We want to add a window cleaning robot to our household range, for people with large panes or outside glass that they cannot reach safely.
It will be sold as a set: the robot, a station that stores and carries it, and a remote control.

1. Volume is 30,000 sets a year. This is a premium household product: safety and finish come before cost.
2. It cleans flat, upright glass, indoors and outdoors, with or without a frame. Frames stand at least 10 mm above the glass. It must be able to turn round on a pane 400 mm wide.
3. It travels at 0.1 m/s or more, and leaves at most 5 mm unwiped along a frame.
4. It carries 80 ml of cleaning fluid and applies it by itself.
5. It reaches glass 5 m from the station.
6. The set runs on 230 V mains through our stock lead (IEC 60320 C7 connector). The robot draws no more than 72 W at work. If the mains fails, it must be able to go on for 2 hours.
7. With its drive unpowered it must not slide down the glass.
8. If it comes off the glass, it must be caught after a free fall of up to 6 m, within a further 1.5 m. The station must stay where it stands on a smooth floor. A tie to the building is allowed as a second line of safety.
9. One person carries the set in one hand: 7.5 kg at most, with 200 N on the handle for jerks.
10. The station fits a cupboard space 370 mm wide, 280 mm deep and 470 mm high, with the robot, its mains lead and any safety gear inside.
11. Whatever wipes the glass comes off without tools for washing.
12. The remote control also works from the other side of the pane.

# The design

## What the numbers ask for

I plan for a robot of 1.5 kg with water, so 15 N of weight on the glass. A free fall of 6 m brings 1.5 × 9.81 × 6 = 88 J, which something must absorb. Two hours at 72 W is 144 Wh before losses. These three figures settle most of the layout.

| Choice | Taken | Rejected, and why |
|---|---|---|
| Energy | Battery in the station, cable to the robot | Battery on board: 740 g more lifts the climbing load from about 38 to 45 N, of 47 N available, and a safety line is needed anyway |
| Track gearing | Worm and one spur stage | Efficient spur train: about 110 N at the tracks, which the grip cannot use, and it needs a brake to hold |
| Edge sensing | Sprung plungers at the corners | Chamber pressure alone: it reacts once the edge reaches the chamber, when grip is already going |
| Catching a fall | Drum that slips in a brake | Locked drum: the cable would break |
| Holding the station | Suction cups | Weight: 5.3 kg resists 4 N m of tipping, and the braked cable brings 18 |

## Staying on the glass and climbing it

A fan empties a shallow chamber inside the cloth's opening, 160 mm square. The 65 mm impeller at 20,000 rpm has a tip speed of 68 m/s. Half of ρu² is about 2.8 kPa, or 72 N over the opening, and perhaps 30 N more where it fades out under the cloth. Cloth and pads stand 1 mm proud of the tracks, so the vacuum presses them on the glass too.

Two toothed belts, 20 wide and 130 apart, drive and steer. Each motor gives 10 mN m at 7,000 rpm. The reduction is 26 × 36/12 = 78, and the worm passes about 40%: 0.3 N m at the axle. At 80 mm of belt a turn, that is 47 N from both tracks at 120 mm/s. If 70 N reach the tracks at a friction of 0.8, the grip is 56 N. Of the motors' 47 N, weight takes 15 and 5 m of hanging cable 3, which leaves 29 N for the cloth's drag, estimated at 20. With 6.3 degrees of lead, a worm cannot be driven backwards if its friction is above tan 6.3° × cos 20° = 0.10. Those 40% imply 0.15, so by calculation the robot holds without a brake.

The shafts run in bronze bushes in a two-part case. Its wells are closed toward the robot's inside, so the track openings do not leak the vacuum.

## Finding the end of the pane

Each corner has a turning pad, and a plunger runs through the pad's hollow spindle. Past a bare edge the plunger drops 3 mm and its stem leaves a light gate. It sits 103.5 mm from the centre line and the chamber ends at 80. Even after the cone's 5.5 mm radius has crossed the edge, 18 mm remain, or 0.15 s.

At a frame, the bumper's round guards arrive first. They reach down to 8 mm above the glass. The bumper slides 2 mm along the tracks, the only way the robot drives straight, and works a microswitch at each end. The pads turn at 200 × 20/32 = 125 rpm and wipe to within 3.3 mm of the guards' outer line.

## Catching 88 joules

The cable is both supply and safety line: two cores round an aramid member, 7 m long, breaking at 1,400 N. With 3 m out on a locked drum, 2 mm² of aramid at about 60 GPa would see some 2.7 kN.

So a spring-returned bolt locks a ratchet wheel, and the drum slips against it between cork linings: 2 × 0.3 × 220 N × 41 mm = 5.4 N m. On the drum's third layer, at a radius of 55 mm, that is 98 N of cable, and the fall ends in 88/(98 − 15) = 1.1 m. The last 1.5 m of cable is kept back for this by a tear tape, which is not drawn.

Starting the drum costs a short snatch, estimated at 650 N. I check the anchor, guide and outlet at 700 N. Bell mouths of 15 mm radius turn the cable.

A small worm motor winds in through a separate felt clutch, which also lets a hand draw cable out.

## Keeping the station on the floor

Two cups 94 across give 830 N at 60 kPa. About the rear feet, 80 mm behind the cups, they resist 67 N m. The braked pull of at most 140 N at the outlet, 130 mm up, brings 18 N m. The snatch, if level, brings 91 N m for some milliseconds, which the cups cannot promise to hold. Straight up it is worse: 115 N m about the front feet, against 45. The steel floor plate therefore carries an eye for a rope to the building.

The robot stands behind a drop-down door in a bay at least 250 wide, against its own 240. Reel, battery and supply lie behind the bay. A rear pocket takes mains lead and rope.

## Pieces and how they are made

At 30,000 a year moulds pay for nearly every shape. They ask for even walls, draft and rounded inside corners.

| Pieces | Material | Process |
|---|---|---|
| Station shell, liner, rear panel (round mains and battery) | ABS V0 | injection moulding; the shell needs four slides |
| Door, cover, caps, bumper, pods, tank | ABS | injection moulding |
| Chassis | PC-ABS | injection moulding |
| Track cases, worm wheels, ratchet wheel, hinge blocks, cup carriers | PA6-GF30 | injection moulding |
| Pulleys, drum, pad spindles, drive gears | acetal | injection moulding |
| Worms | stainless 303 | turning |
| Drive shafts; pivot screws | stainless 304; C10C | cold heading |
| Handle | aluminium A380 | die casting, painted |
| Floor plate, reel frame, brake plates | galvanised steel | stamping |
| Cable anchor | stainless 304 | stamping |
| Feet, cups, keypads | EPDM, NBR, silicone | rubber moulding |
| Cloth, pads, strap, gaskets, linings | microfibre, leather, foam, cork and felt | die cutting |

Motors, bearings, belts, pumps, slip ring, battery and supply are bought.

## Wires and water

The cable's cores run unbroken from the slip ring to the robot's main board. The 24 V supply and a 22 V converter from the battery feed them through diodes, so the fan keeps running when the mains fails. A stop command halts tracks, pads and spray, never the fan. In the tank a weighted hose follows the water at any heading. A pump feeds two nozzles.

## Building and servicing it

Track and fan units are built separately and screwed to the chassis. At each corner the pad's motor goes on first, then the spindle with its plunger, and a screwed pod closes the corner. Water parts, main board and cable anchor follow, then bumper, cover and cloth plate. In the station, reel, battery, supply, pump and board are mounted on the liner, which slides in from the rear as one unit. The cloth peels off hook tape, the pads unclip and the scrapers pull out. Four screws open the station's rear.

## Check against the brief

| Need | Verdict |
|---|---|
| 1 Volume, cost | Processes suit the volume; not costed |
| 2 Frames, bare edges, turning | Guards at 8 mm and a turning circle of 326 mm: met. Edge sensing: to be tested. Outdoors: not shown, as the vents of robot and station are open to rain; their shielding has to be worked out |
| 3 Speed, margin | 120 mm/s at rated torque, drag to be tested; 3.3 mm: met, except in the frame's corners |
| 4 Fluid | Tank inside 54 × 58 × 26.5 mm, about 80 ml after draft: met at nominal size only, no reserve. Moulding tolerances call for about 1 mm more height, or 3 ml |
| 5 Reach | 7 m less 1.5 in reserve and about 0.25 inside: 5.2 m, met as drawn. The tear strap's fold takes 0.53 m of that and leaves 4.7: missed, so the cable must grow to at least 7.3 m, and its room on the drum be worked out |
| 6 Power | Mains inlet is a C8, which takes the stock lead: met. Tracks 23, fan 45, pads 2.4, rest about 1.6: 72 W, no reserve and partly estimated, so not shown. The main board must cap the fan's power, and the grip be tested at that cap. 178 Wh at 90%, with cable loss: 2.1 h from a new pack, to be tested; 2.1 × 0.8 = 1.7 h from an aged one: missed |
| 7 No sliding | Worm holds by calculation, at a friction of 0.15 against 0.10; greased teeth under the fan's vibration, and grip, to be tested |
| 8 Fall | Catch: 1.1 m by calculation, to be tested. Station on its cups alone: missed in the snatch (91 against 67 N m if level), so the rope must be tied. A tear strap in the cable must hold the snatch to 180 N: 180 × 0.164 = 30 N m straight up, against 45 × 45/60 = 34 at 45 kPa, the least at which the robot starts. It must tear for 88/(180 − 15) = 0.53 m, to end the fall even if the brake sticks. How it grips the aramid, how it tears only above the brake's 140 N, and where 0.53 m of cable lies folded beside it have to be worked out and tested |
| 9 Carrying | 6.8 kg, estimated; 7.05 with the larger battery, before the tear strap. That is only 6% under 7.5, so not shown until the set is weighed. Handle: 100 N × 155 mm / 210 mm³ = 74 MPa, against about 160 at yield; to be tested. A grip 2 mm thinner has 113 mm³ and would see 137 MPa, too close to yield for a casting |
| 10 Space | 331 wide, 251 deep with the handle down, 420 high with it up: met |
| 11 Washing | Cloth and pads: met. The tracks' rubber scrapers also touch the glass, so they come out too: a soft head, 2.6 mm thick, pulls down through a 2.2 mm slot, with 9 mm beside it for a fingertip. The head narrows upward, so the slot squeezes only its lowest 0.55 mm, by 0.2 mm on average. At about 5 MPa, 0.2/2.4 × 5 × 20 × 0.55 = 5 N presses on each side, which at a friction of 0.5 takes a pull of 5 N: met by calculation; pull and hold to be tested |
| 12 Remote | Bluetooth through glass: to be tested |

The weak spots are my trade-offs:
- An aged battery falls short of two hours. It needs 20 cells instead of 15: 2.1 h × 20/15 × 0.8 = 2.2 h at 80% capacity, for 0.25 kg more. Their room has to be worked out: in three layers they are about 56 mm deep, and the bar that holds them meets the rear panel's webs.
- A user who draws out more cable than the window needs lengthens the fall. So four magnets in the drum pass a Hall switch on the liner, one for every 2π × 61 mm / 4 = 96 mm of cable at most, and the bolt locks at the length set for the window. The station's keys set 2, 3, 4 or 5 m, and its four lamps show which. A length set too long still lengthens the fall. This stays open: a check of the set length against the window, before the robot starts, has to be worked out.
- The cable anchor sees about 350 N × 10 mm / 10.5 mm³ = 330 MPa in the snatch, above its yield, so it can bend and must be replaced after a fall. With the tear strap it sees 90 N × 10 mm / 10.5 mm³ = 86 MPa, and can stay 3 mm thick.
- Round pads leave a spot in each frame corner, 10 mm along the diagonal. Can you accept it? No round pad reaches into a square corner.

The model that follows still lacks the tear tape, the tear strap, the longer cable, the larger battery, the higher tank and the shielding against rain. It cannot be released before the strap makes it safe, nor before the others do what you asked for.

design.py (build123d, millimetres) builds the pieces and their assembly, and ends with product, the parts list, where each made piece names the folder of its shop programs. Its other words: bodies: what moves as one, the first standing still; joins: how the copies of a body hold; joints: a tree, each at 0 in the pose drawn; stops: copies that meet at the end of a range; couples: gears, screws, belts and cables; followers: pushed along until they touch; springs: their two ends; cables: drawn only; order: each copy with the way it comes from, and how far; show: about six seconds of the product at work; yearly: how many are made in a year; spec: the ratings, loads, sizes and flows of such a product; drives: what moves each axis; tools: tool points with their payload. Part 1 of 4:

FILE: design.py
"""Window cleaning robot with its carry station and remote control."""

import math
from functools import cache

from build123d import *


ADD, CUT = Mode.ADD, Mode.SUBTRACT
DRAFT = 1  # degrees, on moulded walls
SLIM_DRAFT = 0.6  # on deep walls and on faces that run
NOTCH_DRAFT = 3.5  # where the halves of a mould slide shut on each other
WALL = 2  # of the robot's mouldings
BOARD_T = 1.6
SMALL, USUAL, STRONG = 2.2, 2.9, 3.5  # thread-forming screws
PILOT = {SMALL: 1.75, USUAL: 2.3, STRONG: 2.8}
CLEAR = {SMALL: 2.6, USUAL: 3.3, STRONG: 4}
BOSS = {SMALL: 5.2, USUAL: 6.4, STRONG: 7.6}
CABLE_D, ARAMID_D = 6, 1.6  # main cable: two cores and an aramid safety line
LEAD_IN = 0.4  # chamfer on the mouth of a seat
COVE, WIDE_COVE, SLIM_COVE, RIB_COVE = 1, 1.2, 0.8, 0.6  # inside corners of mouldings: of the robot's walls, of the station's, where room is tight, and at the roots of ribs
SPRUE_R = 4.7  # pad spindle and worm wheel are fed this far from their axes, outside the clip and the washer that run on them
FERRULE_L, FERRULE_WALL = 8, 1  # copper sleeve that closes each eye of the aramid line


def both(x, y):
    """A point and its mirrored twin across x = 0."""
    return [(x, y), (-x, y)]


def four(x, y):
    return both(x, y) + both(x, -y)


def turn(points, *angles):
    """The points, turned about the origin by each of the angles."""
    return [tuple(Vector(x, y).rotate(Axis.Z, a))[:2] for a in angles for x, y in points]


def slope(degrees):
    return math.tan(math.radians(degrees))


# ---- Robot: x across, y along the strap, z away from the glass
ROBOT_AT = (218, 327, 553)  # middle of the cloth, on the window behind the station
HALF, CORNER_R = 115.5, 10  # half of chassis, cloth plate and cloth; corners of bumper and cover
OPENING = 80  # half the cloth's opening
NOTCH, NOTCH_SLANT = 80.5, 18.5  # where plate and cloth are cut back round the pods
CLOTH_T, TAPE_T = 5, 0.5
PILE = 1  # cloth and pads stand this far proud of the tracks, so the vacuum presses them on the glass
CLOTH_Z = CLOTH_T - PILE  # back of the cloth
TAPE_L, TAPE_W, TAPE_X, TAPE_Y = 68, 20, 41, 98  # hook and loop strips, with the plate's screws between them
SEAL_W, SEAL_SQUEEZE = 6.5, 0.2  # the land that seals on the cloth's back
PLATE_Z = CLOTH_Z + 2 * TAPE_T
FLOOR_Z = 19  # underside of the chassis
DECK_Z = FLOOR_Z + WALL
PLATE_SCREWS = [(100, 0), (-100, 0), (0, 92), (0, -92)]
TOWERS, TOWER_Z = four(103, 66), 52  # wells of the cover's screws
GASKET_T, GASKET_GAP = 2, 1.4  # foam, free and squeezed

BUMPER_HALF, BUMPER_WALL, BUMPER_LIP = 116.4, 2.2, 111.4
BUMPER_Z, BUMPER_TOP = DECK_Z + 0.2, 66
BUMPER_IN = BUMPER_HALF - BUMPER_WALL
BUMPER_TRAVEL = 2
GUARD_D, GUARD_WALL, GUARD_Z, GUARD_ARC = 33, 1.6, 8, 176  # the bumper's round corners, which meet the window's frame
VENT_HALF, VENT_DEEP = 52, 4  # the fan blows out under the cover
SPRING_X, SPRING_D, SPRING_L = 70, 6, 14  # bumper springs
SPRING_Z = DECK_Z + SPRING_D / 2 + 0.1
SWITCH_AT, SWITCH_PITCH, SWITCH_T = (-45, 104), 9.5, 6.4  # bumper switches
SWITCH_PIN, SWITCH_STROKE = (-2.5, 9.8), 2.2

COVER_HALF, COVER_Z, COVER_TOP, COVER_BEVEL = 114, BUMPER_TOP + 0.3, 73, 24
CHANNEL_Z, CHANNEL_HALF, CHANNEL_LIP = COVER_Z + WALL, 26.5, 35
WELL_HALF, WELL_END, WELL_Z = 25.5, 68, 57  # room for the fingers under the strap
CAP_HALF, CAP_TOP, CAP_WALL, CAP_END = 21.5, 75, 1.8, 113
BUTTON_CAP_Y, STRAP_CAP_Y, CAP_SEAM_Y = 75.5, -71.5, -94.5
STRAP_HALF, STRAP_END, STRAP_T, STRAP_Z = 19.5, 91, 3, 69.8
STITCH_X, STITCH_PITCH, STITCHES = 17.5, 3, 48
STRAP_POSTS, CAP_POST_Z = both(13, 81) + both(13, -77.5), 63
STRAP_SLACK, STRAP_TAIL = 8, -92.4  # the lower end slides out, and the strap rises 21 for the hand
BUTTON_Y, BUTTON_D, RING_D = 94, 19, 21.4
CABLE_Y, GROMMET_HOLE = -104, 9
CABLE_CAP_POSTS, CABLE_WINDOW = both(13, CABLE_Y), (14, 12)  # the window passes the cable's plug and eye
BUTTON_BOARD, BUTTON_BOARD_Z = (-19, 19, 86, 110), 57.9
BUTTON_BOARD_SCREWS, TACT_H = both(14, 104), 13
PLUG_X, PLUG_Y, PLUG_L, PLUG_W, PLUG_Z = 76, -71, 41, 21, 70.8
FILLER_X, FILLER_D, NECK_OUT, TETHER_X = 84, 12, 15, 64
O_RING, O_RING_GAP = 2.5, 2  # round the filler's neck, free and squeezed

POD_XY, POD_Z = 103.5, 8.5
POD_D, POD_WALL = GUARD_D - 2 * (GUARD_WALL + BUMPER_TRAVEL + 0.2), 1.6  # within the guard
POD_BACK, POD_FLOOR, POD_SCREWS = -22, 1.5, [(-16.5, 1.4), (1.4, -16.5)]
CARRIER_D, PAD_D, PAD_BORE, PAD_Z = 28.6, 26.4, 17, 6
NOSE_D, JOURNAL_D, NECK_D, NECK_Z = 14, 16, 11, 24  # pad spindle
FINGER_W, FINGER_T, BARB, BARB_Z, BARB_RAMP = 3, 0.7, 0.35, 2.4, 1.2  # the pad carrier's four fingers click into a groove of the spindle's nose
PAD_MODULE, PAD_TEETH, PAD_PINION_TEETH = 0.6, 32, 20
PAD_GEAR_Z, PAD_GEAR_W = 10.3, 4.5
PAD_MOTOR_R = PAD_MODULE * (PAD_TEETH + PAD_PINION_TEETH) / 2
PAD_MOTOR_PITCH = 9
DIAGONAL = 45
CONE_D, STEM_D, STEM_TOP, PLUNGE, STROKE = 11, 4, 30, 3, 4.5  # edge plunger
PLUNGER_BACK, PLUNGER_SEAT = 2.4, 13.5  # both ends of its spring
GATE_SCREWS, GATE_Z = [(-5, 12), (-5, -12)], 36.5  # light gate, along and across the diagonal

TRACK_X, TRACK_W, PULLEY_Y, AXLE_Z = 65, 20, 50, 15
BELT_PITCH, PULLEY_TEETH, PULLEY_R, PULLEY_L = 5, 16, 12.3, 22.6  # T5 to DIN 7721
PULLEY_FLANGE, PULLEY_FACE, DOG = 1.1, 6.8, 1.5  # of each half
COLLAR_D, COLLAR_L = 5.6, 1  # on the drive shaft
AXLE_D, BUSH_D, BUSH_L, SQUARE = 4, 8, 4, 3
BUSH_X = (TRACK_X - PULLEY_L / 2 - 0.2 - BUSH_L, TRACK_X + PULLEY_L / 2 + 0.2)
SPUR_MODULE, GEAR_TEETH, PINION_TEETH, SHIFT = 0.6, 36, 12, 0.3
WORM_MODULE, WHEEL_TEETH, WORM_PITCH_D, WORM_L, WORM_BORE = 0.8, 26, 7.2, 11, 2.25
WORM_LEAD_IN = 0.3
WORM_D, WORM_ROOT = WORM_PITCH_D + 2 * WORM_MODULE, WORM_PITCH_D - 2.5 * WORM_MODULE
WORM_LEAD, WORM_FLAT = math.pi * WORM_MODULE, 0.66  # the groove's width at its root
GEAR_X, GEAR_W, WHEEL_X, WHEEL_W = 38, 5.5, 44.7, 4
CLUSTER_Y = PULLEY_Y + SPUR_MODULE * (GEAR_TEETH + PINION_TEETH) / 2
WORM_AT = (WHEEL_X + WHEEL_W / 2, CLUSTER_Y + (WORM_MODULE * WHEEL_TEETH + WORM_PITCH_D) / 2)
CLUSTER_PIN_X, CLUSTER_PIN_D, CLUSTER_PIN_L = 35.7, 3, 16
SHAFT_L = BUSH_X[1] + BUSH_L - GEAR_X
BELT_ROOM = (TRACK_X - 12, TRACK_X + 12, -66, 66)
GEAR_ROOM, WORM_ROOM = (35, 49.3, 37.6, 76.3), (35, 58.8, 68.5, 86.3)
TRACK_WELL = [(47, -69), (83, -69), (83, 69), (61.7, 69), (61.7, 92.6), (32.3, 92.6), (32.3, 34.8), (47, 34.8)]
FLANGE_Z, MOTOR_ROOF, MOTOR_Z, HOOD_Z = FLOOR_Z - GASKET_GAP, 27.5, 30, 33.5
MOTOR_D, MOTOR_L, MOTOR_BOSS, MOTOR_PITCH, MOTOR_SHAFT = 27.7, 32.6, 10, 16, 2.3  # motor of size 365
TRACK_SCREWS, CASE_SCREWS = [(90, 55), (90, -55), (40, -55), (25.3, 60)], [(79.7, 0), (50.3, 0)]
CASE_PEGS, SCRAPER_Y = [(85, 30), (45, -30)], -70

FAN_R, FAN_ROOF, FAN_TUBE_D, FAN_TUBE_Z = 37.5, 32.5, 11.6, 46.5
FAN_SCREWS = turn([(0, 46), (35, -30)], 0, 180)
IMPELLER_D, EYE_D, IMPELLER_Z = 65, 36, 23.2
BLADES, BLADE_H, BLADE_T, BLADE_SEAT = 9, 6, 1.4, 0.4
FAN_SHAFT, BEARING_D, BEARING_L = 3, 8, 4  # bearings 693
BEARING_Z = (FAN_ROOF - 1, FAN_TUBE_Z - BEARING_L)
STATOR_Z, FAN_FLAT, FAN_FLAT_L = 37, 2.6, 4  # the shaft's end has a flat
PHASE_D, FAN_CLIP = 1.3, (-22, -16)  # the motor's three wires, and the ribs that hold them flat under its bell

TANK, TANK_Z, TANK_TOP = (38, 96, -83, -21), 35, 65.5  # holds 80 ml
TANK_SCREWS, TANK_OUTLET = [(102, -40), (32, -76)], (68, -77)
PICK_UP_D, PICK_UP_Z, PICK_UP_R, SINKER_D, SINKER_L = 2.5, 50, 11, 6.5, 9  # a limp hose, whose weight follows the water at any heading
PUMP_AT, PUMP_SCREWS = (8, -63), [(0, 11.5), (0, -11.5)]
NOZZLES, NOZZLE_Z, NOZZLE_SCREWS = both(18, 102.5), 37, both(12.5, 0)
SPRAY_TILT, SPRAY_Z = 25, 33  # the spray leans toward the glass, and leaves by a window at this height
TEE_AT = (NOZZLES[0][0], 68, 43)  # hangs in its three hoses
TAP_AT = (-22, 58)  # pressure tap of the chamber
ANCHOR_L, ANCHOR_W, ANCHOR_T, ANCHOR_Z, ANCHOR_SCREWS = 42, 15, 3, 36, both(14, 0)
ANCHOR_PIN_D, ANCHOR_PIN_L, ANCHOR_EYE_L = 4, 20, 23  # the aramid line's eye hangs on this pin, under the anchor
MAIN_BOARD, MAIN_BOARD_Z = (-107, -35, -58, 58), 37
MAIN_BOARD_SCREWS = [(-101, 44), (-101, -44), (-41, 44), (-41, -27)]
MAIN_PLUGS = {"upper left corner": (-97, 52), "upper switch": (-85.5, 52), "upper right corner": (-74, 52), "button": (-46, 52),
              "lower left corner": (-97, -52), "lower switch": (-85.5, -52), "lower right corner": (-74, -52), "left track": (-58.5, -52), "supply": (-44, -51),
              "right track": (-40, 29), "fan": (-40.5, 10), "pump": (-40, -7)}
SENSOR_AT, BUTTON_PLUG = (-60, 39), (0, 107)  # pressure sensor and the button board's plug

# ---- Station: x to the right, y to the rear, z up
WIDTH, DEPTH, HEIGHT, BOTTOM = 300, 210, 340, 10
SKIN, THIN = 2.5, 2  # walls; roof and floor thin toward the rear
LEAN, CHIN_Z, CHIN_Y = 1.2, 32, 27  # the front leans back above its chamfer
BROW_R, NAPE_R, BILGE_R, EDGE_R = 22, 26, 24, 3
RIM_Y = DEPTH - 1.2  # the shell ends here, and the rear panel stands a little proud
SILL_Z, DOOR_HALF, DOOR_TOP_HALF, DOOR_R, DOOR_GAP = 46, 130, 136, 22, 0.6
DOOR_BACK = 60  # how far the door wraps over the top
HINGE_Z, HINGE_R, HINGE_PIN_D, HINGE_PIN_L = 49, 2.5, 2.5, 30
DOOR_SWING = 101  # the open door lies on the floor
HINGE_Y = (HINGE_Z - CHIN_Z) * slope(LEAN) + HINGE_R
LUG_X, HINGE_PIN_X, HEEL_L = (79, 110), 66, 14
CHIN_SCREW_X, CHIN_SCREW_Z, CHIN_SEAT_Y = 100, 19.5, 26
TRIM_L, TRIM_W, TRIM_T, TRIM_Z = 251, 28, 1, 66.6
LATCH_Y, LATCH_TRAVEL, LATCH_Z, LATCH_SCREWS = 76, 6, 336.4, both(3.5, 0)
LATCH_STEM = 9.5  # half the knob's stem, which guides the bolt in the roof's slot
CATCH_Y, LATCH_SPRING_X, LATCH_SPRING_Z, LATCH_SPRING_L, LATCH_SPRING_D = 54, 11, -2.3, 16, 5
PIVOT_Y, PIVOT_Z, PIVOT_X, PIVOT_BOSS_D = 105, 274, 153.3, 26
HANDLE_X, HANDLE_H, HANDLE_W, HANDLE_R, HANDLE_EDGE, HANDLE_RIDGE = 163, 146, 30, 28, 7, 9
GROOVE_W, GROOVE_DEEP, GROOVE_Z = 17, 2.6, 30
EYE_X, EYE_FLOOR_X, EYE_BORE, PIVOT_CAP_D = 165, 156.5, 24, 27.6
PIVOT_D, PIVOT_L, PIVOT_THREAD, PIVOT_THREAD_L, PIVOT_HEAD, PIVOT_HEAD_T = 8, 3.9, 5, 7, 14, 4
INSERT_D, INSERT_L, INSERT_FLANGE, INSERT_BOSS = 6.4, 7, 1, 13  # the screw's shoulder seats on the insert's flange
PIVOT_NECK, PIVOT_RUN_OUT, PIVOT_KEY, PIVOT_SOCKET = 4.48, 0.8, 4, 3  # M5 blank, and the socket
STOP_HALF = 2.5  # lug between the handle's stops
FEET, FOOT_D, FOOT_STEM = both(116, 46) + both(72, 180), 23, 8
CUPS, CUP_D, CUP_Z = both(92, 100), 94, 5
CUP_LIP = 1.5  # the soft lips stand this far proud of the feet, and the station's weight spreads them on the floor
CUP_SCREWS = turn([(19, 0)], 45, 135, 225, 315)
CUP_BOSS_Z = 4, 12.6  # their blind bosses end 2.5 above the soles of the feet, and rise through the floor to just under its plate
FLOOR_PLATE_L, FLOOR_PLATE_W, FLOOR_PLATE_T = 248, 96, 2  # leads the cups' pull into the floor
ROPE_EYE_Y, ROPE_EYE_D, ROPE_EYE_W = 218, 12, 30  # its tongue takes the safety rope's carabiner
STRIP_Y, STRIP_L, STRIP_W, STRIP_T = 140, 170, 36, 1.5  # control strip
KEYS, KEY_D, LAMPS = [(-20, 0), (0, 0), (20, 0)], 12, [(44, 0), (50, 0), (56, 0), (62, 0)]
KEY_WEB, KEY_SPAN, KEY_SUNK, KEY_PIP = 0.5, 2, 1.2, 2.25  # each rubber key hangs in a thin web, its pip just clear of its switch
KEY_BOARD, KEY_BOARD_Z, KEY_BOARD_SCREWS, KEY_PLUG = (-68, 68, -11, 11), -6.6, both(35, 0), (-54, 0)

# What lies behind the bay is laid out as seen from the rear: across, up
REAR = Plane(origin=(0, 0, 0), x_dir=(-1, 0, 0), z_dir=(0, 1, 0))
BAY, BAY_WALL, BAY_BACK = (-128.7, 128.7, 54.2, 326), 2.5, 113.2  # takes the robot, the bend of its cable and the spare cloth
LINER_Y, LINER_FLANGE, LINER_SCREWS = 18, (-144, 144, 72, 303), both(139, 85) + both(139, 290)
CLOTH_PEGS, CABLE_SLOT = both(25, 252), (18, 34)
PANEL_SCREWS, PILLAR_Y = both(116, 66) + both(116, 313), 155
BRACE_ENDS, BRACE_T = both(125.8, 96) + both(125.8, 272), 2.4  # webs lead the cable's pull from the outlet through these screws into the bay's side walls
REEL_AT, DRUM_D, CORE_D, DRUM_Z, DRUM_TOP, DRUM_WALL = (-48, 232), 140, 80, 5, 40, 2.5
DRUM_NOTCH, DRUM_NOTCH_Z = (CORE_D / 2 - 9, CORE_D / 2 + 1.5, -3.9, 3.9), 28.4
CABLE_END, EYE_POST, EYE_POST_Z = (28.8, 0, 32), (-9, -25), 30.5  # the jacket ends in the drum, and the aramid line's eye lies round this post
COIL_TURNS, COIL_LAYERS = 19.5, 4  # 6.5 m of the cable lie on the drum
COUNT_MAGNETS, COUNTER_H = turn([(62, 0)], 45, 135, 225, 315), 3  # magnets in the drum pass a Hall switch on the liner, which counts the cable drawn out
ROTOR_D, SLEEVE_D, SLEEVE_L, SLEEVE_Z = 7.8, 11, 4, 29.8  # a soft sleeve turns the slip ring's rotor, and takes up the drum's play
DRUM_SCREWS, SLIP_RING_SCREWS, SLIP_RING_Z = turn([(31, 0)], 60, 180, 300), turn([(17.5, 0)], 0, 120, 240), 22
CLUTCH_D, CLUTCH_BORE, CLUTCH_HUB_D, LINING_T, WAVE_D, WAVE_H = 42, 24, 14, 1, 39.6, 1.9
CLUTCH_ROOF = DRUM_TOP + LINING_T + DRUM_WALL + WAVE_H
RATCHET_R, RATCHET_TEETH, RATCHET_DEEP, RATCHET_H, PAWL_TRAVEL = 55, 24, 3.5, 8, 4
BRAKE_D, BRAKE_BORE, BRAKE_PLATE_T, BRAKE_LINING_D, BRAKE_LINING_BORE = 93, 50, 1.2, 92, 71  # the ratchet wheel slips on the drum between two plates
BRAKE_SPRING_D, BRAKE_SPRING_BORE, BRAKE_SPRING_H, BRAKE_FORCE = 79, 69, 2.4, 220
BRAKE_Z = DRUM_TOP + DRUM_WALL + BRAKE_SPRING_H  # the lower plate
RATCHET_Z = BRAKE_Z + BRAKE_PLATE_T + LINING_T
BRAKE_TOP = RATCHET_Z + DRUM_WALL + LINING_T  # the upper plate
FRAME, FRAME_T, FRAME_Z, FRAME_SCREWS = (-32, 32, -95, 88), 1.5, 58, four(24, 80)
REEL_MOTOR_SCREWS, SOLENOID_Y, SOLENOID_AXIS = both(9, 25) + both(9, -8), -82.2, 6.3
PAWL_GUIDE_Y, PAWL_GUIDE_W, PAWL_GUIDE_SCREWS, PAWL_NOSE = -60.2, 8.4, both(6.8, 0), 26.4
SOLENOID_SCREWS = [(0, SOLENOID_Y - 5), (0, SOLENOID_Y + 5)]
BATTERY_AT, BATTERY, SHELF_H, SHELF_RIBS = (74, 226), (68, 148, 38), 34, range(-26, 27, 13)
BAR_L, BAR_W, BAR_T, BAR_Z, BAR_SCREWS = 100, 20, 1.5, 40, both(42, 0)
SEAT = BAY_BACK + 8.8  # top of the bosses under the boards and pumps
SUPPLY_AT, SUPPLY, SUPPLY_SCREWS = (63, 112), (102, 51, 32), four(47.6, 22.2)
STATION_BOARD_AT, STATION_BOARD, STATION_BOARD_SCREWS = (-55, 99), (-51, 51, -43, 43), four(46, 38)
STATION_PLUGS = {"counter": (-41, 30), "speaker": (-35, 38), "tether": (-23, 36), "pawl": (-11, 38), "reel": (2, 38), "keys": (23, 38), "supply": (44, 26), "battery": (44, 11.5), "pump": (46, -15), "valve": (46, -24)}
CUP_SENSOR_AT = (29, -34)  # on the station board
AIR_PUMP_AT, AIR_PUMP_SCREWS = (62, 71), both(38, 0)
VALVE_AT, VALVE_SCREWS, VALVE_BARB = (6, 71), [(0, 13), (0, -13)], 5.3
POCKET, POCKET_Y, FLAP_RIM, FLAP_T, FLAP_GAP = (-86, 86, 42, 132), 172, 12, 2.2, 0.7
HANK_W, LEAD_L, ROPE_L = 40, 150, 120  # mains lead and safety rope, coiled
MAGNETS, MAGNET_D, MAGNET_T = both(92, 87), 8, 3
INLET_AT, INLET_SCREWS, SPEAKER_AT, SPEAKER_D = (75, 170), both(15, 0), (-80, 275), 36
OUTLET_AT, OUTLET_BORE = (-122, 130), 8
GUIDE_R, GUIDE_T, GUIDE_SCREWS = 15, 4, [(-10.5, 23), (-10.5, -23), (18, 23)]  # bell mouths turn the cable toward the outlet, and out of it; its pull lies between the three screws
GUIDE_Y, GUIDE_NICHE = BAY_BACK + (DRUM_Z + DRUM_TOP + CABLE_D) / 2, (-142.5, -110, 96, 164)  # the bay bulges out under the guide's posts
MAIN_SWITCH_AT, MAIN_SWITCH_TAGS = (75, 225), [(x, y) for y in (-3.5, 3.5) for x in (0, 7)]
CABLE_BEND, CABLE_SAG, STOP_OUT = Vector(-OUTLET_AT[0], 226, OUTLET_AT[1]), Vector(231, 244, 92), 23
STOP_WAY = (CABLE_SAG - CABLE_BEND).normalized()
STOP_AT = CABLE_BEND + STOP_OUT * STOP_WAY  # the bead that ends the winding

# ---- Remote control: x across, y up, z toward the keys
REMOTE_AT, REMOTE_W, REMOTE_L, REMOTE_T, REMOTE_WALL = (364, 292, 0), 43, 166, 13, 1.5
REMOTE_TURN = 8
REMOTE_KEYS, REMOTE_KEY_D = both(11, 153.5) + both(11, 99) + [(0, 88.5)] + both(11, 78.5), 9
DIAL_Y, DIAL_D, DIAL_KEY_D, DIAL_REACH = 124.5, 31, 14, 11
REMOTE_SCREWS, REMOTE_BOARD, REMOTE_BOARD_Z = [(0, 156), (0, 64), (0, 10)], (-19, 19, 4, 163), 5.3
REMOTE_SEAT = 2.1  # of the screws' heads
CELL_AT, CELL_D, CELL_T = (0, 30), 20, 3.2  # CR2032


# ---- Sketches and features that many pieces share
def box(x0, x1, y0, y1, r=0, grow=0):
    with BuildSketch() as flat:
        with Locations(((x0 + x1) / 2, (y0 + y1) / 2)):
            Rectangle(abs(x1 - x0) + 2 * grow, abs(y1 - y0) + 2 * grow)
        if r:
            fillet(flat.vertices(), r)
    return flat.sketch


def square(half, r=0):
    return box(-half, half, -half, half, r)


def discs(d, points=((0, 0),)):
    with BuildSketch() as flat:
        with Locations(*points):
            Circle(d / 2)
    return flat.sketch


def oval(length, width, *points):
    with BuildSketch() as flat:
        with Locations(*(points or [(0, 0)])):
            SlotOverall(max(length, width), min(length, width), rotation=90 * (width > length))
    return flat.sketch


def brace(a, b, width):
    with BuildSketch() as flat:
        SlotCenterPoint((Vector(a) + Vector(b)) / 2, b, width)
    return flat.sketch


def outline(corners, r=0, grow=0):
    """A polygon; a corner's third number is its own radius."""
    clockwise = sum((b[0] - a[0]) * (b[1] + a[1]) for a, b in zip(corners, corners[1:] + corners[:1])) > 0
    with BuildSketch() as flat:
        Polygon(*[c[:2] for c in corners[::-1 if clockwise else 1]], align=None)
        for corner in corners:
            if radius := corner[2] if len(corner) > 2 else r:
                fillet(flat.vertices().sort_by_distance((*corner[:2], 0))[0], radius)
        if grow:
            offset(amount=grow)
    return flat.sketch


def merged(*sketches, less=()):
    with BuildSketch() as flat:
        add(sketches)
        for sketch in less:
            add(sketch, mode=CUT)
    return flat.sketch


def round_about(sketch, count, start=0):
    return merged(*[sketch.rotate(Axis.Z, start + 360 * k / count) for k in range(count)])


def shifted(points, by):
    return [(x + by[0], y + by[1]) for x, y in points]


def teeth(module, count, shift=0, start=0):
    """Involute teeth of 20 degrees, each 0.08 thin for backlash; the first points along the angle start."""
    pitch, angle = module * count / 2, math.radians(20)
    base, tip, root = pitch * math.cos(angle), pitch + module * (1 + shift), pitch - module * (1.25 - shift)
    involute = lambda a: math.tan(a) - a
    half = lambda r: (module * (math.pi / 2 + 2 * shift * math.tan(angle)) - 0.08) / (2 * pitch) + involute(angle) - involute(math.acos(min(base / r, 1)))
    low = max(base, root + 0.1)
    at = lambda k, side, r: Vector(r, 0).rotate(Axis.Z, start + 360 * k / count + side * math.degrees(half(max(r, low))))
    edges = []
    for k in range(count):
        for side in (-1, 1):
            edges += [Edge.make_line(at(k, side, root), at(k, side, low)), Edge.make_three_point_arc(*[at(k, side, r) for r in (low, (2 * low + tip) / 3, tip)])]
        edges += [Edge.make_line(at(k, -1, tip), at(k, 1, tip)), Edge.make_line(at(k, 1, root), at(k + 1, -1, root))]
    with BuildSketch() as flat:
        make_face(edges)
    return flat.sketch


def bar(sketch, z0, z1, draft=DRAFT, plane=Plane.XY):
    """The sketch extruded from z0 to z1, narrowing on the way by its draft."""
    with BuildPart() as solid:
        extrude(sketch, amount=abs(z1 - z0), dir=(0, 0, 1), taper=draft)
        if z1 < z0:
            mirror(about=Plane.XY, mode=Mode.REPLACE)
    return plane.offset(z0) * solid.part


def prism(sketch, z0, z1, draft=DRAFT, plane=Plane.XY):
    add(bar(sketch, z0, z1, draft, plane))


def pocket(sketch, z0, z1, draft=DRAFT, plane=Plane.XY):
    add(bar(sketch, z0, z1, draft, plane), mode=CUT)


def holes(d, points, z0, z1, plane=Plane.XY):
    pocket(discs(d, points), z0, z1, 0, plane)


def lead_in(sketch, z, inward):
    """A chamfer on the mouth of a hole of that section, which runs from z along inward (1 or -1)."""
    pocket(offset(sketch, LEAD_IN, kind=Kind.INTERSECTION, mode=Mode.PRIVATE), z, z + inward * (LEAD_IN + 0.1), 45)


def bosses(screw, points, z0, z1, plane=Plane.XY):
    """Screw bosses from z0 to z1, each cored nearly to its foot."""
    prism(discs(BOSS[screw], points), z0, z1, SLIM_DRAFT, plane)
    pocket(discs(PILOT[screw], points), z1, z0 + math.copysign(max(0.8, abs(z1 - z0) - 10 * PILOT[screw]), z1 - z0), SLIM_DRAFT, plane)


def inside_corners(piece, where):
    """The edges along which two faces meet in a notch, of those that where accepts."""
    first_face, corners = {}, []
    for face in piece.faces():
        for edge in face.edges():
            other = first_face.setdefault(edge, face)
            if other is not face and where(edge):
                if face.normal_at(edge @ 0.5).cross(other.normal_at(edge @ 0.5)).dot(edge % 0.5) < -0.5:
                    corners.append(edge)
    return corners


def cove(piece, z, radius, where=lambda middle: True):
    """Rounds the roots of the walls, ribs and bosses that stand on the faces at height z."""
    fillet(inside_corners(piece, lambda edge: all(abs((edge @ t).Z - z) < 0.01 for t in (0, 0.5, 1)) and where(edge @ 0.5)), radius)


def lathed(profile, place=Location()):
    """A profile of (radius, z) revolved about z."""
    with BuildPart() as solid:
        revolve(Plane.XZ * outline(profile), Axis.Z)
    return place * solid.part


def tub(room, z0, z1, r):
    """A drafted block whose two ends are rounded with r at z1."""
    with BuildPart() as solid:
        prism(box(*room, 1), z0, z1)
        add(bar(outline([(room[2], z0), (room[3], z0), (room[3], z1, r), (room[2], z1, r)]), room[0] - 1, room[1] + 1, 0, Plane.YZ), mode=Mode.INTERSECT)
    return solid.part


def hood(room, z0, z1, r, edge):
    """A tub whose flanks meet its roof and its ends with the radius edge."""
    lean = (z1 - z0) * slope(DRAFT)
    with BuildPart() as solid:
        prism(outline([(room[2], z0), (room[3], z0), (room[3] - lean, z1, r), (room[2] + lean, z1, r)]), room[0], room[1], 0, Plane.YZ)
        draft(solid.faces().filter_by(Plane.YZ), Plane.XY.offset(z0), DRAFT)
        fillet([e for e in solid.edges() if e.center().Z > z0 + 1 and e.bounding_box().size.X < 1], edge)
    return solid.part


def grown(room, by):
    return room[0] - by, room[1] + by, room[2] - by, room[3] + by


def flat_piece(sketch, thickness):
    with BuildPart() as piece:
        extrude(sketch, amount=thickness)
    return piece.part


def sleeve(outer, inner, length):
    return flat_piece(merged(discs(outer), less=[discs(inner)]), length)


def wave_spring(outer, inner, thickness, high, waves):
    wave = lambda d: Edge.make_spline([(*turn([(d / 2, 0)], a)[0], (high - thickness) / 2 * (1 + math.cos(math.radians(waves * a)))) for k in range(12 * waves) for a in [30 * k / waves]], periodic=True)
    with BuildPart() as washer:
        extrude(Face.make_surface_from_curves(wave(inner), wave(outer)), amount=thickness, dir=(0, 0, 1))
    return washer.part


CENTRE = [(0, 0)]
QUARTERS = (0, 90, 180, 270)


# ---- Robot: body
def at_pods(points):
    """Points given about one pod's axis, at all four corners."""
    return turn(shifted(points, (POD_XY, POD_XY)), *QUARTERS)


def cloth_outline(slant):
    corner = [(HALF, NOTCH, 3), *([(NOTCH + slant, NOTCH, 6), (NOTCH, NOTCH + slant, 6)] if slant else [(NOTCH, NOTCH, 3)]), (NOTCH, HALF, 3)]
    return outline([(*turn([c[:2]], a)[0], c[2]) for a in QUARTERS for c in corner])


def make_chassis():
    switch_screws = turn(shifted(both(SWITCH_PITCH / 2, 0), SWITCH_AT), 0, 180)
    feet = [p for at in NOZZLES for p in shifted(NOZZLE_SCREWS, at)] + shifted(PUMP_SCREWS, PUMP_AT)
    motor_screws = at_pods(turn([(-PAD_MOTOR_R, s * PAD_MOTOR_PITCH / 2) for s in (1, -1)], DIAGONAL))
    spring_y = BUMPER_IN - SPRING_L
    trough = merged(box(-4.8, 4.8, spring_y - WALL, BUMPER_IN - 4.5), less=[box(-3.2, 3.2, spring_y, BUMPER_IN)])
    slots = merged(*[merged(discs(d), less=[discs(d - 5)]) for d in (12, 21, 30)], less=[round_about(box(0, 16, -1, 1), 6)])
    guard_room = round_about(Pos(POD_XY, POD_XY) * merged(box(8, GUARD_D, -14.5, GUARD_D), box(-14.5, GUARD_D, 8, GUARD_D)), 4)
    post, pin = ANCHOR_SCREWS[0][0], ANCHOR_PIN_D / 2 + 0.05
    cradle = oval(ANCHOR_PIN_D - 0.08, 2 * ANCHOR_PIN_D - 0.08, (CABLE_Y, ANCHOR_Z))  # the pin is pressed into this, and the anchor takes its load
    with BuildPart() as chassis:
        prism(merged(merged(square(HALF), less=[guard_room]), discs(POD_D, at_pods(CENTRE)), less=[round_about(outline(TRACK_WELL, 2), 2), slots]), FLOOR_Z, DECK_Z, 0)
        for corner in at_pods(CENTRE):  # pilots of the pods
            prism(Pos(corner) * merged(discs(POD_D - 2 * POD_WALL - 0.1), less=[discs(POD_D - 2 * POD_WALL - 3)]), FLOOR_Z, FLOOR_Z - 1.5, 10)
        prism(merged(discs(EYE_D - 1.2), less=[discs(EYE_D - 4)]), DECK_Z, IMPELLER_Z, 0)  # lip in the impeller's eye
        guides = [box(BUMPER_IN - 2.3, BUMPER_IN - 0.3, -NOTCH, NOTCH), box(-32, 32, BUMPER_IN - BUMPER_TRAVEL - WALL, BUMPER_IN - BUMPER_TRAVEL)]
        prism(round_about(merged(*guides), 2), DECK_Z, DECK_Z + 6.5)  # guides and stops of the bumper
        prism(round_about(merged(box(-22, 30, 79, 80.4), box(96, 97.4, -58, 58)), 2), DECK_Z, DECK_Z + 5)  # ribs against the vacuum's load
        prism(discs(12.5, TOWERS), DECK_Z, TOWER_Z)
        pocket(discs(8.5, TOWERS), FLOOR_Z, TOWER_Z - WALL)
        cove(chassis, TOWER_Z - WALL, RIB_COVE)
        holes(CLEAR[USUAL], TOWERS, TOWER_Z - WALL, TOWER_Z)
        cove(chassis, DECK_Z, RIB_COVE, lambda middle: EYE_D < max(abs(middle.X), abs(middle.Y)) < BUMPER_IN - 1 and abs(middle.Y) < BUMPER_IN - BUMPER_TRAVEL - 0.5)  # not where the bumper runs
        prism(round_about(merged(*[Pos(x, 0) * trough for x in (SPRING_X, -SPRING_X)]), 2), DECK_Z, DECK_Z + 6.5)  # seats of its springs
        prism(discs(NECK_D + 4, at_pods(CENTRE)), DECK_Z, NECK_Z - 0.3)  # upper bearings of the pad spindles
        holes(NECK_D + 0.25, at_pods(CENTRE), FLOOR_Z, NECK_Z)
        holes(4.3, at_pods(turn([(-PAD_MOTOR_R, 0)], DIAGONAL)), FLOOR_Z, DECK_Z)
        holes(1.9, motor_screws, FLOOR_Z, DECK_Z)
        holes(3.6, motor_screws, FLOOR_Z, FLOOR_Z + 0.5)
        holes(CLEAR[SMALL], at_pods(POD_SCREWS), FLOOR_Z, DECK_Z)
        bosses(SMALL, at_pods(turn(GATE_SCREWS, DIAGONAL)), DECK_Z, GATE_Z)
        bosses(USUAL, TANK_SCREWS, DECK_Z, TANK_Z)
        bosses(USUAL, MAIN_BOARD_SCREWS, DECK_Z, MAIN_BOARD_Z)
        for side in (1, -1):  # cradles of the anchor pin, and the webs that spread the tether's pull
            prism(box(side * 2.5, side * post, CABLE_Y - pin - 1.5, CABLE_Y + pin + 1.5), DECK_Z, ANCHOR_Z, SLIM_DRAFT)
            pocket(box(side * 4, side * (ANCHOR_PIN_L / 2 + 0.2), CABLE_Y - pin, CABLE_Y + pin), ANCHOR_Z, DECK_Z, SLIM_DRAFT)
            pocket(cradle, 0, side * (ANCHOR_PIN_L / 2 + 0.2), 0, Plane.YZ)
            prism(box(side * (post - 0.8), side * (post + 0.8), WALL / 2 + BUMPER_TRAVEL - BUMPER_IN, -79.5), DECK_Z, ANCHOR_Z - 2, SLIM_DRAFT)
            prism(box(side * post, side * 31, CABLE_Y - 0.8, CABLE_Y + 0.8), DECK_Z, ANCHOR_Z - 2, SLIM_DRAFT)
        cove(chassis, DECK_Z, RIB_COVE, lambda middle: post - 1 < abs(middle.X) < 32 and CABLE_Y - 1 < middle.Y < -82)
        bosses(STRONG, shifted(ANCHOR_SCREWS, (0, CABLE_Y)), DECK_Z, ANCHOR_Z)
        from_below = turn(TRACK_SCREWS, 0, 180) + PLATE_SCREWS
        prism(discs(BOSS[USUAL], from_below), DECK_Z, DECK_Z + 8)
        pocket(discs(PILOT[USUAL], from_below), FLOOR_Z, DECK_Z + 6.5, SLIM_DRAFT)
        prism(merged(discs(BOSS[USUAL], FAN_SCREWS), discs(BOSS[SMALL], switch_screws + feet)), FLOOR_Z, FLOOR_Z - 7)
        prism(discs(BOSS[USUAL], FAN_SCREWS), DECK_Z, DECK_Z + GASKET_GAP)
        pocket(discs(PILOT[USUAL], FAN_SCREWS), DECK_Z + GASKET_GAP, FLOOR_Z - 5.5, SLIM_DRAFT)
        pocket(discs(PILOT[SMALL], switch_screws + feet), DECK_Z, FLOOR_Z - 5.5, SLIM_DRAFT)
        prism(discs(3.6, [TAP_AT]), DECK_Z, DECK_Z + 7)
        pocket(discs(1.6, [TAP_AT]), FLOOR_Z, DECK_Z + 7, SLIM_DRAFT)
    return chassis.part


def make_cloth_plate():
    top, tape_end = PLATE_Z + WALL, TAPE_X + TAPE_L / 2 + 1
    corners = round_about(box(tape_end, HALF, tape_end, HALF), 4) & cloth_outline(NOTCH_SLANT)
    with BuildPart() as plate:
        prism(cloth_outline(NOTCH_SLANT), PLATE_Z, top, 0)
        prism(merged(square(OPENING + SEAL_W), corners), PLATE_Z, CLOTH_Z - SEAL_SQUEEZE, 0)  # seals on the cloth all round the opening, and backs its corners
        prism(offset(cloth_outline(0), -0.1, mode=Mode.PRIVATE), top, FLOOR_Z - GASKET_GAP, SLIM_DRAFT)  # its rim presses on the chamber's gasket
        pocket(offset(cloth_outline(0), -WALL, mode=Mode.PRIVATE), FLOOR_Z, top, SLIM_DRAFT)
        prism(round_about(merged(*[box(97, HALF - 1, y - 0.7, y + 0.7) for y in (-45, 45)]), 4), top, top + 5)
        prism(discs(10.6, PLATE_SCREWS), top, FLOOR_Z)
        cove(plate, top, SLIM_COVE, lambda p: max(abs(p.X), abs(p.Y)) < HALF - 1 and min(abs(p.X), abs(p.Y)) < NOTCH - 1)  # within the rim
        pocket(discs(6.8, PLATE_SCREWS), PLATE_Z, FLOOR_Z - WALL)
        holes(CLEAR[USUAL], PLATE_SCREWS, FLOOR_Z - WALL, FLOOR_Z)
        pocket(square(OPENING, 4), CLOTH_Z - SEAL_SQUEEZE, top, 0)
    return plate.part


def make_chamber_gasket():
    return flat_piece(merged(offset(cloth_outline(0), -0.1), less=[offset(cloth_outline(0), -3.6, kind=Kind.INTERSECTION)]), GASKET_T)


def make_cloth():
    return flat_piece(merged(cloth_outline(NOTCH_SLANT), less=[square(OPENING, 4)]), CLOTH_T)


def make_tape():
    return flat_piece(box(-TAPE_L / 2, TAPE_L / 2, -TAPE_W / 2, TAPE_W / 2), TAPE_T)


def spray_window():
    return bar(oval(2 * NOZZLES[0][0] + 12, 12, (0, SPRAY_Z)), BUMPER_IN - 1.5, BUMPER_HALF + 1, 0, REAR)


def vent_notch():
    low = BUMPER_TOP - VENT_DEEP
    return bar(outline([(-VENT_HALF, BUMPER_TOP), (VENT_DEEP - VENT_HALF, low, 2), (VENT_HALF - VENT_DEEP, low, 2), (VENT_HALF, BUMPER_TOP)]), -BUMPER_HALF - 1, BUMPER_HALF + 1, 0, Plane.YZ)


def make_bumper():
    ribs = [box(x - 0.7, x + 0.7, BUMPER_IN - 2, BUMPER_IN + 1) for at in (SPRING_X, -SPRING_X) for x in (at - 4, at + 4)]
    sector = outline(CENTRE + turn([(GUARD_D, 0)], DIAGONAL - GUARD_ARC / 2, DIAGONAL, DIAGONAL + GUARD_ARC / 2))
    guard = merged(discs(GUARD_D), less=[discs(GUARD_D - 2 * GUARD_WALL)]) & sector
    with BuildPart() as bumper:
        prism(square(BUMPER_HALF, CORNER_R), BUMPER_Z, BUMPER_TOP, SLIM_DRAFT)
        fillet(bumper.edges().group_by(Axis.Z)[-1], 0.8)
        prism(discs(GUARD_D, at_pods(CENTRE)), BUMPER_Z, BUMPER_Z + WALL)
        prism(round_about(Pos(POD_XY, POD_XY) * guard, 4), BUMPER_Z, GUARD_Z, SLIM_DRAFT)
        pocket(square(BUMPER_IN, CORNER_R - BUMPER_WALL), BUMPER_Z, BUMPER_TOP - WALL, SLIM_DRAFT)
        pocket(square(BUMPER_LIP, 4), BUMPER_TOP - WALL, BUMPER_TOP, 0)
        prism(round_about(merged(*[offset(rib, 0.2, kind=Kind.INTERSECTION, mode=Mode.PRIVATE) for rib in ribs]), 2), BUMPER_TOP - WALL, BUMPER_Z, SLIM_DRAFT)  # the springs sit between these
        add([vent_notch(), spray_window()], mode=CUT)
    return bumper.part


def make_top_cover():
    edge = COVER_HALF - WALL - 0.2
    sockets = STRAP_POSTS + CABLE_CAP_POSTS
    shoulder = [(CHANNEL_HALF, CHANNEL_Z, 2), (CHANNEL_HALF + 5, COVER_TOP, 9), (CHANNEL_LIP + 5, COVER_TOP), (CHANNEL_LIP + 5, COVER_TOP + 2)]
    recess = lambda grow: oval(PLUG_L + 4 + grow, PLUG_W + 1 + grow, (PLUG_X + 1.5, PLUG_Y))  # longer than the plug, for a finger nail
    with BuildPart() as cover:
        prism(square(COVER_HALF, CORNER_R), COVER_Z, COVER_TOP, COVER_BEVEL)
        fillet(cover.edges().group_by(Axis.Z)[-1], 1.5)
        pocket(outline(shoulder + [(-c[0], *c[1:]) for c in shoulder[::-1]]), -COVER_HALF - 1, COVER_HALF + 1, 0, Plane.XZ)
        pocket(round_about(box(CHANNEL_HALF + 3.5, edge, -edge, edge, CORNER_R - WALL), 2), COVER_Z, COVER_TOP - WALL, COVER_BEVEL)
        cove(cover, COVER_TOP - WALL, COVE)
        prism(box(-WELL_HALF, WELL_HALF, -WELL_END, WELL_END, 8, grow=WALL - 0.2), COVER_Z, WELL_Z - WALL, 5)
        fillet(cover.edges().group_by(Axis.Z)[0], COVE + WALL)
        cove(cover, COVER_Z, COVE)
        pocket(box(-WELL_HALF, WELL_HALF, -WELL_END, WELL_END, 6), CHANNEL_Z, WELL_Z, 5)
        cove(cover, WELL_Z, COVE)
        prism(discs(10, sockets), COVER_Z, CAP_POST_Z - WALL)
        prism(discs(9.6, STRAP_POSTS), CHANNEL_Z, STRAP_Z)  # the strap lies on these
        pocket(discs(BOSS[USUAL] + 0.6, sockets), STRAP_Z, CAP_POST_Z)
        holes(CLEAR[USUAL], sockets, CAP_POST_Z - WALL, CAP_POST_Z)
        holes(RING_D - 0.4, [(0, BUTTON_Y)], COVER_Z, CHANNEL_Z)
        pocket(oval(*CABLE_WINDOW, (0, CABLE_Y)), COVER_Z, CHANNEL_Z, 0)
        bosses(SMALL, BUTTON_BOARD_SCREWS, COVER_Z, BUTTON_BOARD_Z + BOARD_T)
        bosses(USUAL, TOWERS, COVER_TOP - WALL, TOWER_Z)
        prism(recess(3.6), COVER_TOP - WALL, PLUG_Z - WALL)
        pocket(recess(0), COVER_TOP, PLUG_Z, 3)
        pocket(merged(discs(NECK_OUT + 0.7, [(FILLER_X, PLUG_Y)]), discs(3.2, [(TETHER_X, PLUG_Y)])), PLUG_Z - WALL, PLUG_Z, 0)
    return cover.part


def cap(y0, y1, posts, mouth=None, play=0):
    """A grey cap from y0 to y1; the strap enters it at y = mouth, with so much play."""
    roof = CAP_TOP - CAP_WALL
    with BuildPart() as lid:
        prism(box(-CAP_HALF, CAP_HALF, y0, y1, 0.8), CHANNEL_Z, CAP_TOP)
        fillet(lid.edges().group_by(Axis.Z)[-1], 0.5)
        pocket(box(-CAP_HALF, CAP_HALF, y0, y1, grow=1 - CAP_WALL - 0.7), CHANNEL_Z, roof)
        cove(lid, roof, SLIM_COVE)
        if mouth:
            pocket(box(-STRAP_HALF - 0.6, STRAP_HALF + 0.6, mouth - 3, mouth + 3), CHANNEL_Z, STRAP_Z + STRAP_T + play, NOTCH_DRAFT)
        bosses(USUAL, posts, roof, CAP_POST_Z)
    return lid.part


def make_button_cap():
    with BuildPart() as lid:
        add(cap(BUTTON_CAP_Y, CAP_END, STRAP_POSTS[:2], BUTTON_CAP_Y, -0.2))
        holes(RING_D + 0.2, [(0, BUTTON_Y)], CAP_TOP - CAP_WALL, CAP_TOP)
    return lid.part


def make_strap_cap():
    return cap(CAP_SEAM_Y + 0.2, STRAP_CAP_Y, STRAP_POSTS[2:], STRAP_CAP_Y, 0.3)


def make_cable_cap():
    with BuildPart() as lid:
        add(cap(-CAP_END, CAP_SEAM_Y - 0.2, CABLE_CAP_POSTS))
        holes(GROMMET_HOLE, [(0, CABLE_Y)], CAP_TOP - CAP_WALL, CAP_TOP)
    return lid.part


def make_strap():
    hole = BOSS[USUAL] + 0.4
    cut = [discs(RING_D + 2.8, [(0, BUTTON_Y)]), discs(hole, STRAP_POSTS[:2]), oval(hole, hole + STRAP_SLACK, *shifted(STRAP_POSTS[2:], (0, -STRAP_SLACK / 2)))]
    return flat_piece(merged(box(-STRAP_HALF, STRAP_HALF, STRAP_TAIL, STRAP_END, 2), less=cut), STRAP_T)

def make_light_ring():
    inner, high, step = BUTTON_D / 2 + 0.15, CAP_TOP - CHANNEL_Z, CAP_TOP - CAP_WALL - CHANNEL_Z
    with BuildPart() as ring:
        add(lathed([(inner + 0.05, step - 1), (inner + 0.85, step - 1.4), (inner + 0.9, 0), (RING_D / 2 + 1.1, 0), (RING_D / 2 + 1, step), (RING_D / 2, step), (RING_D / 2, high), (inner, high)]))
    return ring.part


def make_start_button():
    high = CAP_TOP - BUTTON_BOARD_Z - BOARD_T - TACT_H
    with BuildPart() as button:
        prism(discs(BUTTON_D), -3, high)
        prism(discs(BUTTON_D + 1.2), -3, -1.2)  # captive under the light ring
        with Locations((0, 0, high + 44.1)):
            Sphere(45, mode=CUT, rotation=(90, 0, 0))  # dished for the finger
        pocket(discs(BUTTON_D - 3), -3, 0)
        prism(discs(6), 0, -3)
        holes(3.47, CENTRE, -3, 0)  # grips the switch's stem
    return button.part


def make_filler_plug():
    high, filler, tether = COVER_TOP + 0.3 - PLUG_Z, [(FILLER_X - PLUG_X, 0)], Pos(TETHER_X - PLUG_X, 0)
    with BuildPart() as plug:
        prism(oval(PLUG_L, PLUG_W), 0, high, 3)
        fillet(plug.edges().group_by(Axis.Z)[-1], 0.8)
        prism(merged(*[box(x, x + 0.8, -h, h) for x, h in ((7, 5), (9.2, 5), (11.4, 3.5))]), high, high + 0.4, 10)  # grip ribs
        prism(discs(FILLER_D + 0.8, filler), 0, -7)
        pocket(discs(FILLER_D - 4, filler), -7, 0)
        holes(0.6, shifted(filler, (0.5, 0)), 0, high)  # lets air in to the valve
        add(lathed([(0, 0), (1.5, 0), (1.5, -WALL), (2.2, -WALL), (1, -WALL - 2.5), (0, -WALL - 2.5)], tether))  # keeps the open plug on the cover
    return plug.part


def make_grommet():
    with BuildPart() as grommet:
        add(lathed([(CABLE_D / 2, 1.4), (5.4, 1.4, 1), (5.4, 0), (GROMMET_HOLE / 2, 0), (GROMMET_HOLE / 2, -CAP_WALL), (5.4, -CAP_WALL), (5, -CAP_WALL - 1.4), (CABLE_D / 2, -CAP_WALL - 1.4)]))
    return grommet.part


def make_cable_anchor():
    return flat_piece(merged(box(-ANCHOR_L / 2, ANCHOR_L / 2, -ANCHOR_W / 2, ANCHOR_W / 2, 3), less=[discs(CLEAR[STRONG], ANCHOR_SCREWS), discs(8)]), ANCHOR_T)


# ---- Robot: corner units, about the pod's axis
def make_pod():
    floor, heel = POD_Z + POD_FLOOR, (POD_BACK, 5, POD_BACK, 5)
    with BuildPart() as pod:
        prism(discs(POD_D), FLOOR_Z, POD_Z)
        prism(box(*heel, 5), FLOOR_Z, POD_Z)  # room for the pinion
        pocket(discs(POD_D - 2 * POD_WALL), FLOOR_Z, floor)
        pocket(box(*heel, 5 - POD_WALL, grow=-POD_WALL), FLOOR_Z, floor)
        bosses(SMALL, POD_SCREWS, floor, FLOOR_Z)
        holes(JOURNAL_D + 0.25, CENTRE, POD_Z, floor)
    return pod.part


def make_pad_spindle():
    gear_top, nose, mouth = PAD_GEAR_Z + PAD_GEAR_W, NOSE_D / 2, CONE_D / 2 + 0.2
    stop, deep = PLUNGER_BACK + STROKE, BARB + 0.05
    groove = [(nose, BARB_Z - 0.35), (nose - deep, BARB_Z - 0.05), (nose - deep, BARB_Z + 0.4), (nose, BARB_Z + 0.4 + BARB_RAMP)]  # holds the pad carrier
    with BuildPart() as spindle:
        add(lathed([(0, 1), (nose - 0.2, 1), (nose, 1.5), *groove, (nose, PAD_Z + 1.7), (JOURNAL_D / 2, PAD_Z + 1.7), (JOURNAL_D / 2, PAD_GEAR_Z), (0, PAD_GEAR_Z)]))
        prism(round_about(box(nose - 1, JOURNAL_D / 2 - 0.2, -1.2, 1.2), 2), PAD_Z + 1.7, PAD_Z - 1)  # keys for the carrier
        prism(teeth(PAD_MODULE, PAD_TEETH, start=DIAGONAL + 180), PAD_GEAR_Z, gear_top, 0)
        prism(discs(NECK_D + 2), gear_top, FLOOR_Z - 0.2)
        prism(discs(NECK_D), FLOOR_Z - 0.2, NECK_Z, SLIM_DRAFT)
        pocket(discs(2 * mouth), 1, stop, SLIM_DRAFT)
        lead_in(discs(2 * mouth - 0.1), 1, 1)
        pocket(discs(8.4), stop, PLUNGER_SEAT)
        holes(STEM_D + 0.2, CENTRE, PLUNGER_SEAT, NECK_Z)
    return spindle.part


def d_shape(d, flat):
    return merged(discs(d), less=[box(-d, d, flat - d / 2, d)])


def make_pad_pinion():
    top, bore = PAD_GEAR_W - 0.7, d_shape(2.95, 2.45)
    with BuildPart() as pinion:
        prism(teeth(PAD_MODULE, PAD_PINION_TEETH, start=90 + 180 / PAD_PINION_TEETH), 0, top, 0)
        prism(discs(6), top, PAD_GEAR_W, 5)  # the shaft's end stops on this
        pocket(bore, 0, top, 0)
        lead_in(bore, 0, 1)
    return pinion.part


def finger_cross(reach):
    """Four tapered blades on the diagonals, as wide and as long as the pad carrier's fingers."""
    with BuildPart() as cross:
        for angle in (DIAGONAL, -DIAGONAL):
            prism(box(-reach, reach, -FINGER_W / 2, FINGER_W / 2).rotate(Axis.Z, angle), PAD_Z, BARB_Z, NOTCH_DRAFT)
    return cross.part


def make_pad_carrier():
    top, bore, crest = PAD_Z + 1.5, NOSE_D / 2 + 0.1, NOSE_D / 2 - BARB
    with BuildPart() as fingers:
        prism(discs(2 * (bore + FINGER_T)), PAD_Z, BARB_Z)
        add(finger_cross(CARRIER_D), mode=Mode.INTERSECT)
    with BuildPart() as carrier:
        prism(discs(CARRIER_D), top, 2)
        pocket(discs(PAD_D + 0.4), 2, PAD_Z)
        add(fingers.part)
        add(lathed([(0, BARB_Z), (crest, BARB_Z), (crest, BARB_Z + 0.2), (bore, BARB_Z + BARB_RAMP), (bore, top), (0, top)]), mode=CUT)  # the bore, with the barbs
        pocket(round_about(box(0, JOURNAL_D / 2 + 0.3, -1.35, 1.35), 4), PAD_Z, top, 0)  # for the spindle's keys
    return carrier.part


def make_corner_pad():
    return sleeve(PAD_D, PAD_BORE, PAD_Z + PILE)


def make_edge_plunger():
    """The cone is as high as its drop, and the head stays in the spindle's mouth, so it rides back over the edge of a pane."""
    stem, groove = STEM_D / 2, 1.6
    with BuildPart() as plunger:
        add(lathed([(0, -PLUNGE), (0.6, -PLUNGE, 1.5), (CONE_D / 2, 0.3, 0.4), (CONE_D / 2, PLUNGER_BACK - 0.5), (CONE_D / 2 - 0.3, PLUNGER_BACK), (stem, PLUNGER_BACK), (stem, NECK_Z), (groove, NECK_Z), (groove, NECK_Z + 0.65), (stem, NECK_Z + 0.65), (stem, STEM_TOP - 0.5), (stem - 0.5, STEM_TOP), (0, STEM_TOP)]))
        holes(1.4, [(0, 1.1)], -CONE_D, CONE_D, Plane.XZ)  # cores the head out
    return plunger.part


def make_plunger_spring():
    return sleeve(6.4, 5.6, PLUNGER_SEAT - PLUNGER_BACK)


def make_bumper_spring():
    return sleeve(SPRING_D, SPRING_D - 1, SPRING_L)


# ---- Robot: track units, drawn for the right side; the left one is the same, turned half round
def track_flange():
    return merged(outline(TRACK_WELL, grow=4.5), discs(10, TRACK_SCREWS))


def axle_seats(side):
    """Half seats of the four bushes and of the cluster's pin, on one side of the case's joint."""
    axles = [(y, AXLE_Z) for y in (PULLEY_Y, -PULLEY_Y)]
    half = lambda sketch: merged(sketch, less=[box(-100, 100, AXLE_Z, AXLE_Z - 20 * side)])
    prism(half(discs(BUSH_D + 2 * WALL, axles)), BELT_ROOM[1], BUSH_X[1] + BUSH_L + 1.6, 0, Plane.YZ)
    prism(half(discs(BUSH_D + 2 * WALL, axles[1:])), BUSH_X[0] - 1.6, BELT_ROOM[0], 0, Plane.YZ)
    prism(half(discs(BUSH_D + 2 * WALL, axles[:1])), GEAR_ROOM[1], BELT_ROOM[0], 0, Plane.YZ)
    for y, half_width in ((CLUSTER_Y, 2.5), (PULLEY_Y + 2.6, 0.8)):  # these keep the gears on their shafts
        prism(box(GEAR_ROOM[0] - 1, GEAR_X - 0.45, y - half_width, y + half_width, grow=0.25), AXLE_Z + 12.6 * side, AXLE_Z)
    holes(BUSH_D, axles[:1], GEAR_ROOM[1] - 1, BUSH_X[0], Plane.YZ)
    prism(box(BUSH_X[0] - 1.6, BUSH_X[0] + 0.6, PULLEY_Y - 4.6, PULLEY_Y - 2.6, grow=0.2), AXLE_Z + 12.6 * side, AXLE_Z)  # keeps the bush from the gears
    holes(BUSH_D, axles, BUSH_X[0], BUSH_X[1] + BUSH_L + 0.1, Plane.YZ)
    holes(CLUSTER_PIN_D, [(CLUSTER_Y, AXLE_Z)], CLUSTER_PIN_X - 0.1, CLUSTER_PIN_X + CLUSTER_PIN_L + 0.1, Plane.YZ)


def make_track_case():
    with BuildPart() as case:
        prism(track_flange(), AXLE_Z, FLANGE_Z, 0)
        add(hood(grown(BELT_ROOM, WALL), FLANGE_Z, HOOD_Z, 12, COVE + WALL))
        prism(box(*grown((WORM_ROOM[0], WORM_ROOM[1], GEAR_ROOM[2], WORM_ROOM[3]), WALL), 3), FLANGE_Z, MOTOR_Z)
        cove(case, FLANGE_Z, COVE)
        prism(discs(6, TRACK_SCREWS), FLANGE_Z, FLOOR_Z)  # these set the gasket's squeeze
        prism(discs(BOSS[USUAL], CASE_SCREWS), FLANGE_Z, FLANGE_Z + 7)
        add(hood(BELT_ROOM, AXLE_Z, HOOD_Z - WALL, 10, COVE), mode=CUT)
        pocket(merged(box(*GEAR_ROOM, 1.5), box(*WORM_ROOM, 1.5)), AXLE_Z, MOTOR_ROOF)
        cove(case, MOTOR_ROOF, SLIM_COVE)  # clear of the motor's screws
        axle_seats(1)
        holes(CLEAR[USUAL], TRACK_SCREWS, AXLE_Z, FLOOR_Z)
        holes(PILOT[USUAL], CASE_SCREWS, AXLE_Z, FLANGE_Z + 5.6)
        holes(2.1, CASE_PEGS, AXLE_Z, AXLE_Z + 1.6)
        pocket(box(-TRACK_W / 2, TRACK_W / 2, -1, 1, grow=1.2).moved(Pos(TRACK_X, SCRAPER_Y)), AXLE_Z, AXLE_Z + 1.2, 0)
        holes(MOTOR_BOSS + 0.1, [WORM_AT], MOTOR_ROOF, MOTOR_Z)  # centres the motor, and passes its worm
        lead_in(discs(MOTOR_BOSS + 0.1, [WORM_AT]), MOTOR_Z, -1)
        holes(2.8, shifted(both(MOTOR_PITCH / 2, 0), WORM_AT), MOTOR_ROOF, MOTOR_Z)
    return case.part


def make_track_lid():
    under = AXLE_Z - WALL
    with BuildPart() as lid:
        prism(merged(track_flange(), less=[discs(CLEAR[USUAL], TRACK_SCREWS + CASE_SCREWS)]), under, AXLE_Z, 0)
        add(tub(grown(GEAR_ROOM, WALL), under, 1.4, 10))  # sump under the gears
        prism(discs(WORM_D + 5.6, [WORM_AT]), under, PLATE_Z + WALL + 0.3)
        cove(lid, under, COVE)
        add(tub(GEAR_ROOM, AXLE_Z, 3, 8), mode=CUT)
        pocket(discs(WORM_D + 1.8, [WORM_AT]), AXLE_Z, PLATE_Z + WALL + 1.9)
        pocket(merged(box(*BELT_ROOM, 1), box(-TRACK_W / 2, TRACK_W / 2, -1, 1, grow=0.1).moved(Pos(TRACK_X, SCRAPER_Y))), under, AXLE_Z, 0)
        axle_seats(-1)
        prism(discs(2, CASE_PEGS), AXLE_Z, AXLE_Z + 1.4, 3)
    return lid.part


def make_track_gasket():
    return flat_piece(merged(outline(TRACK_WELL, grow=3.7), less=[outline(TRACK_WELL, grow=0.5)]), GASKET_T)
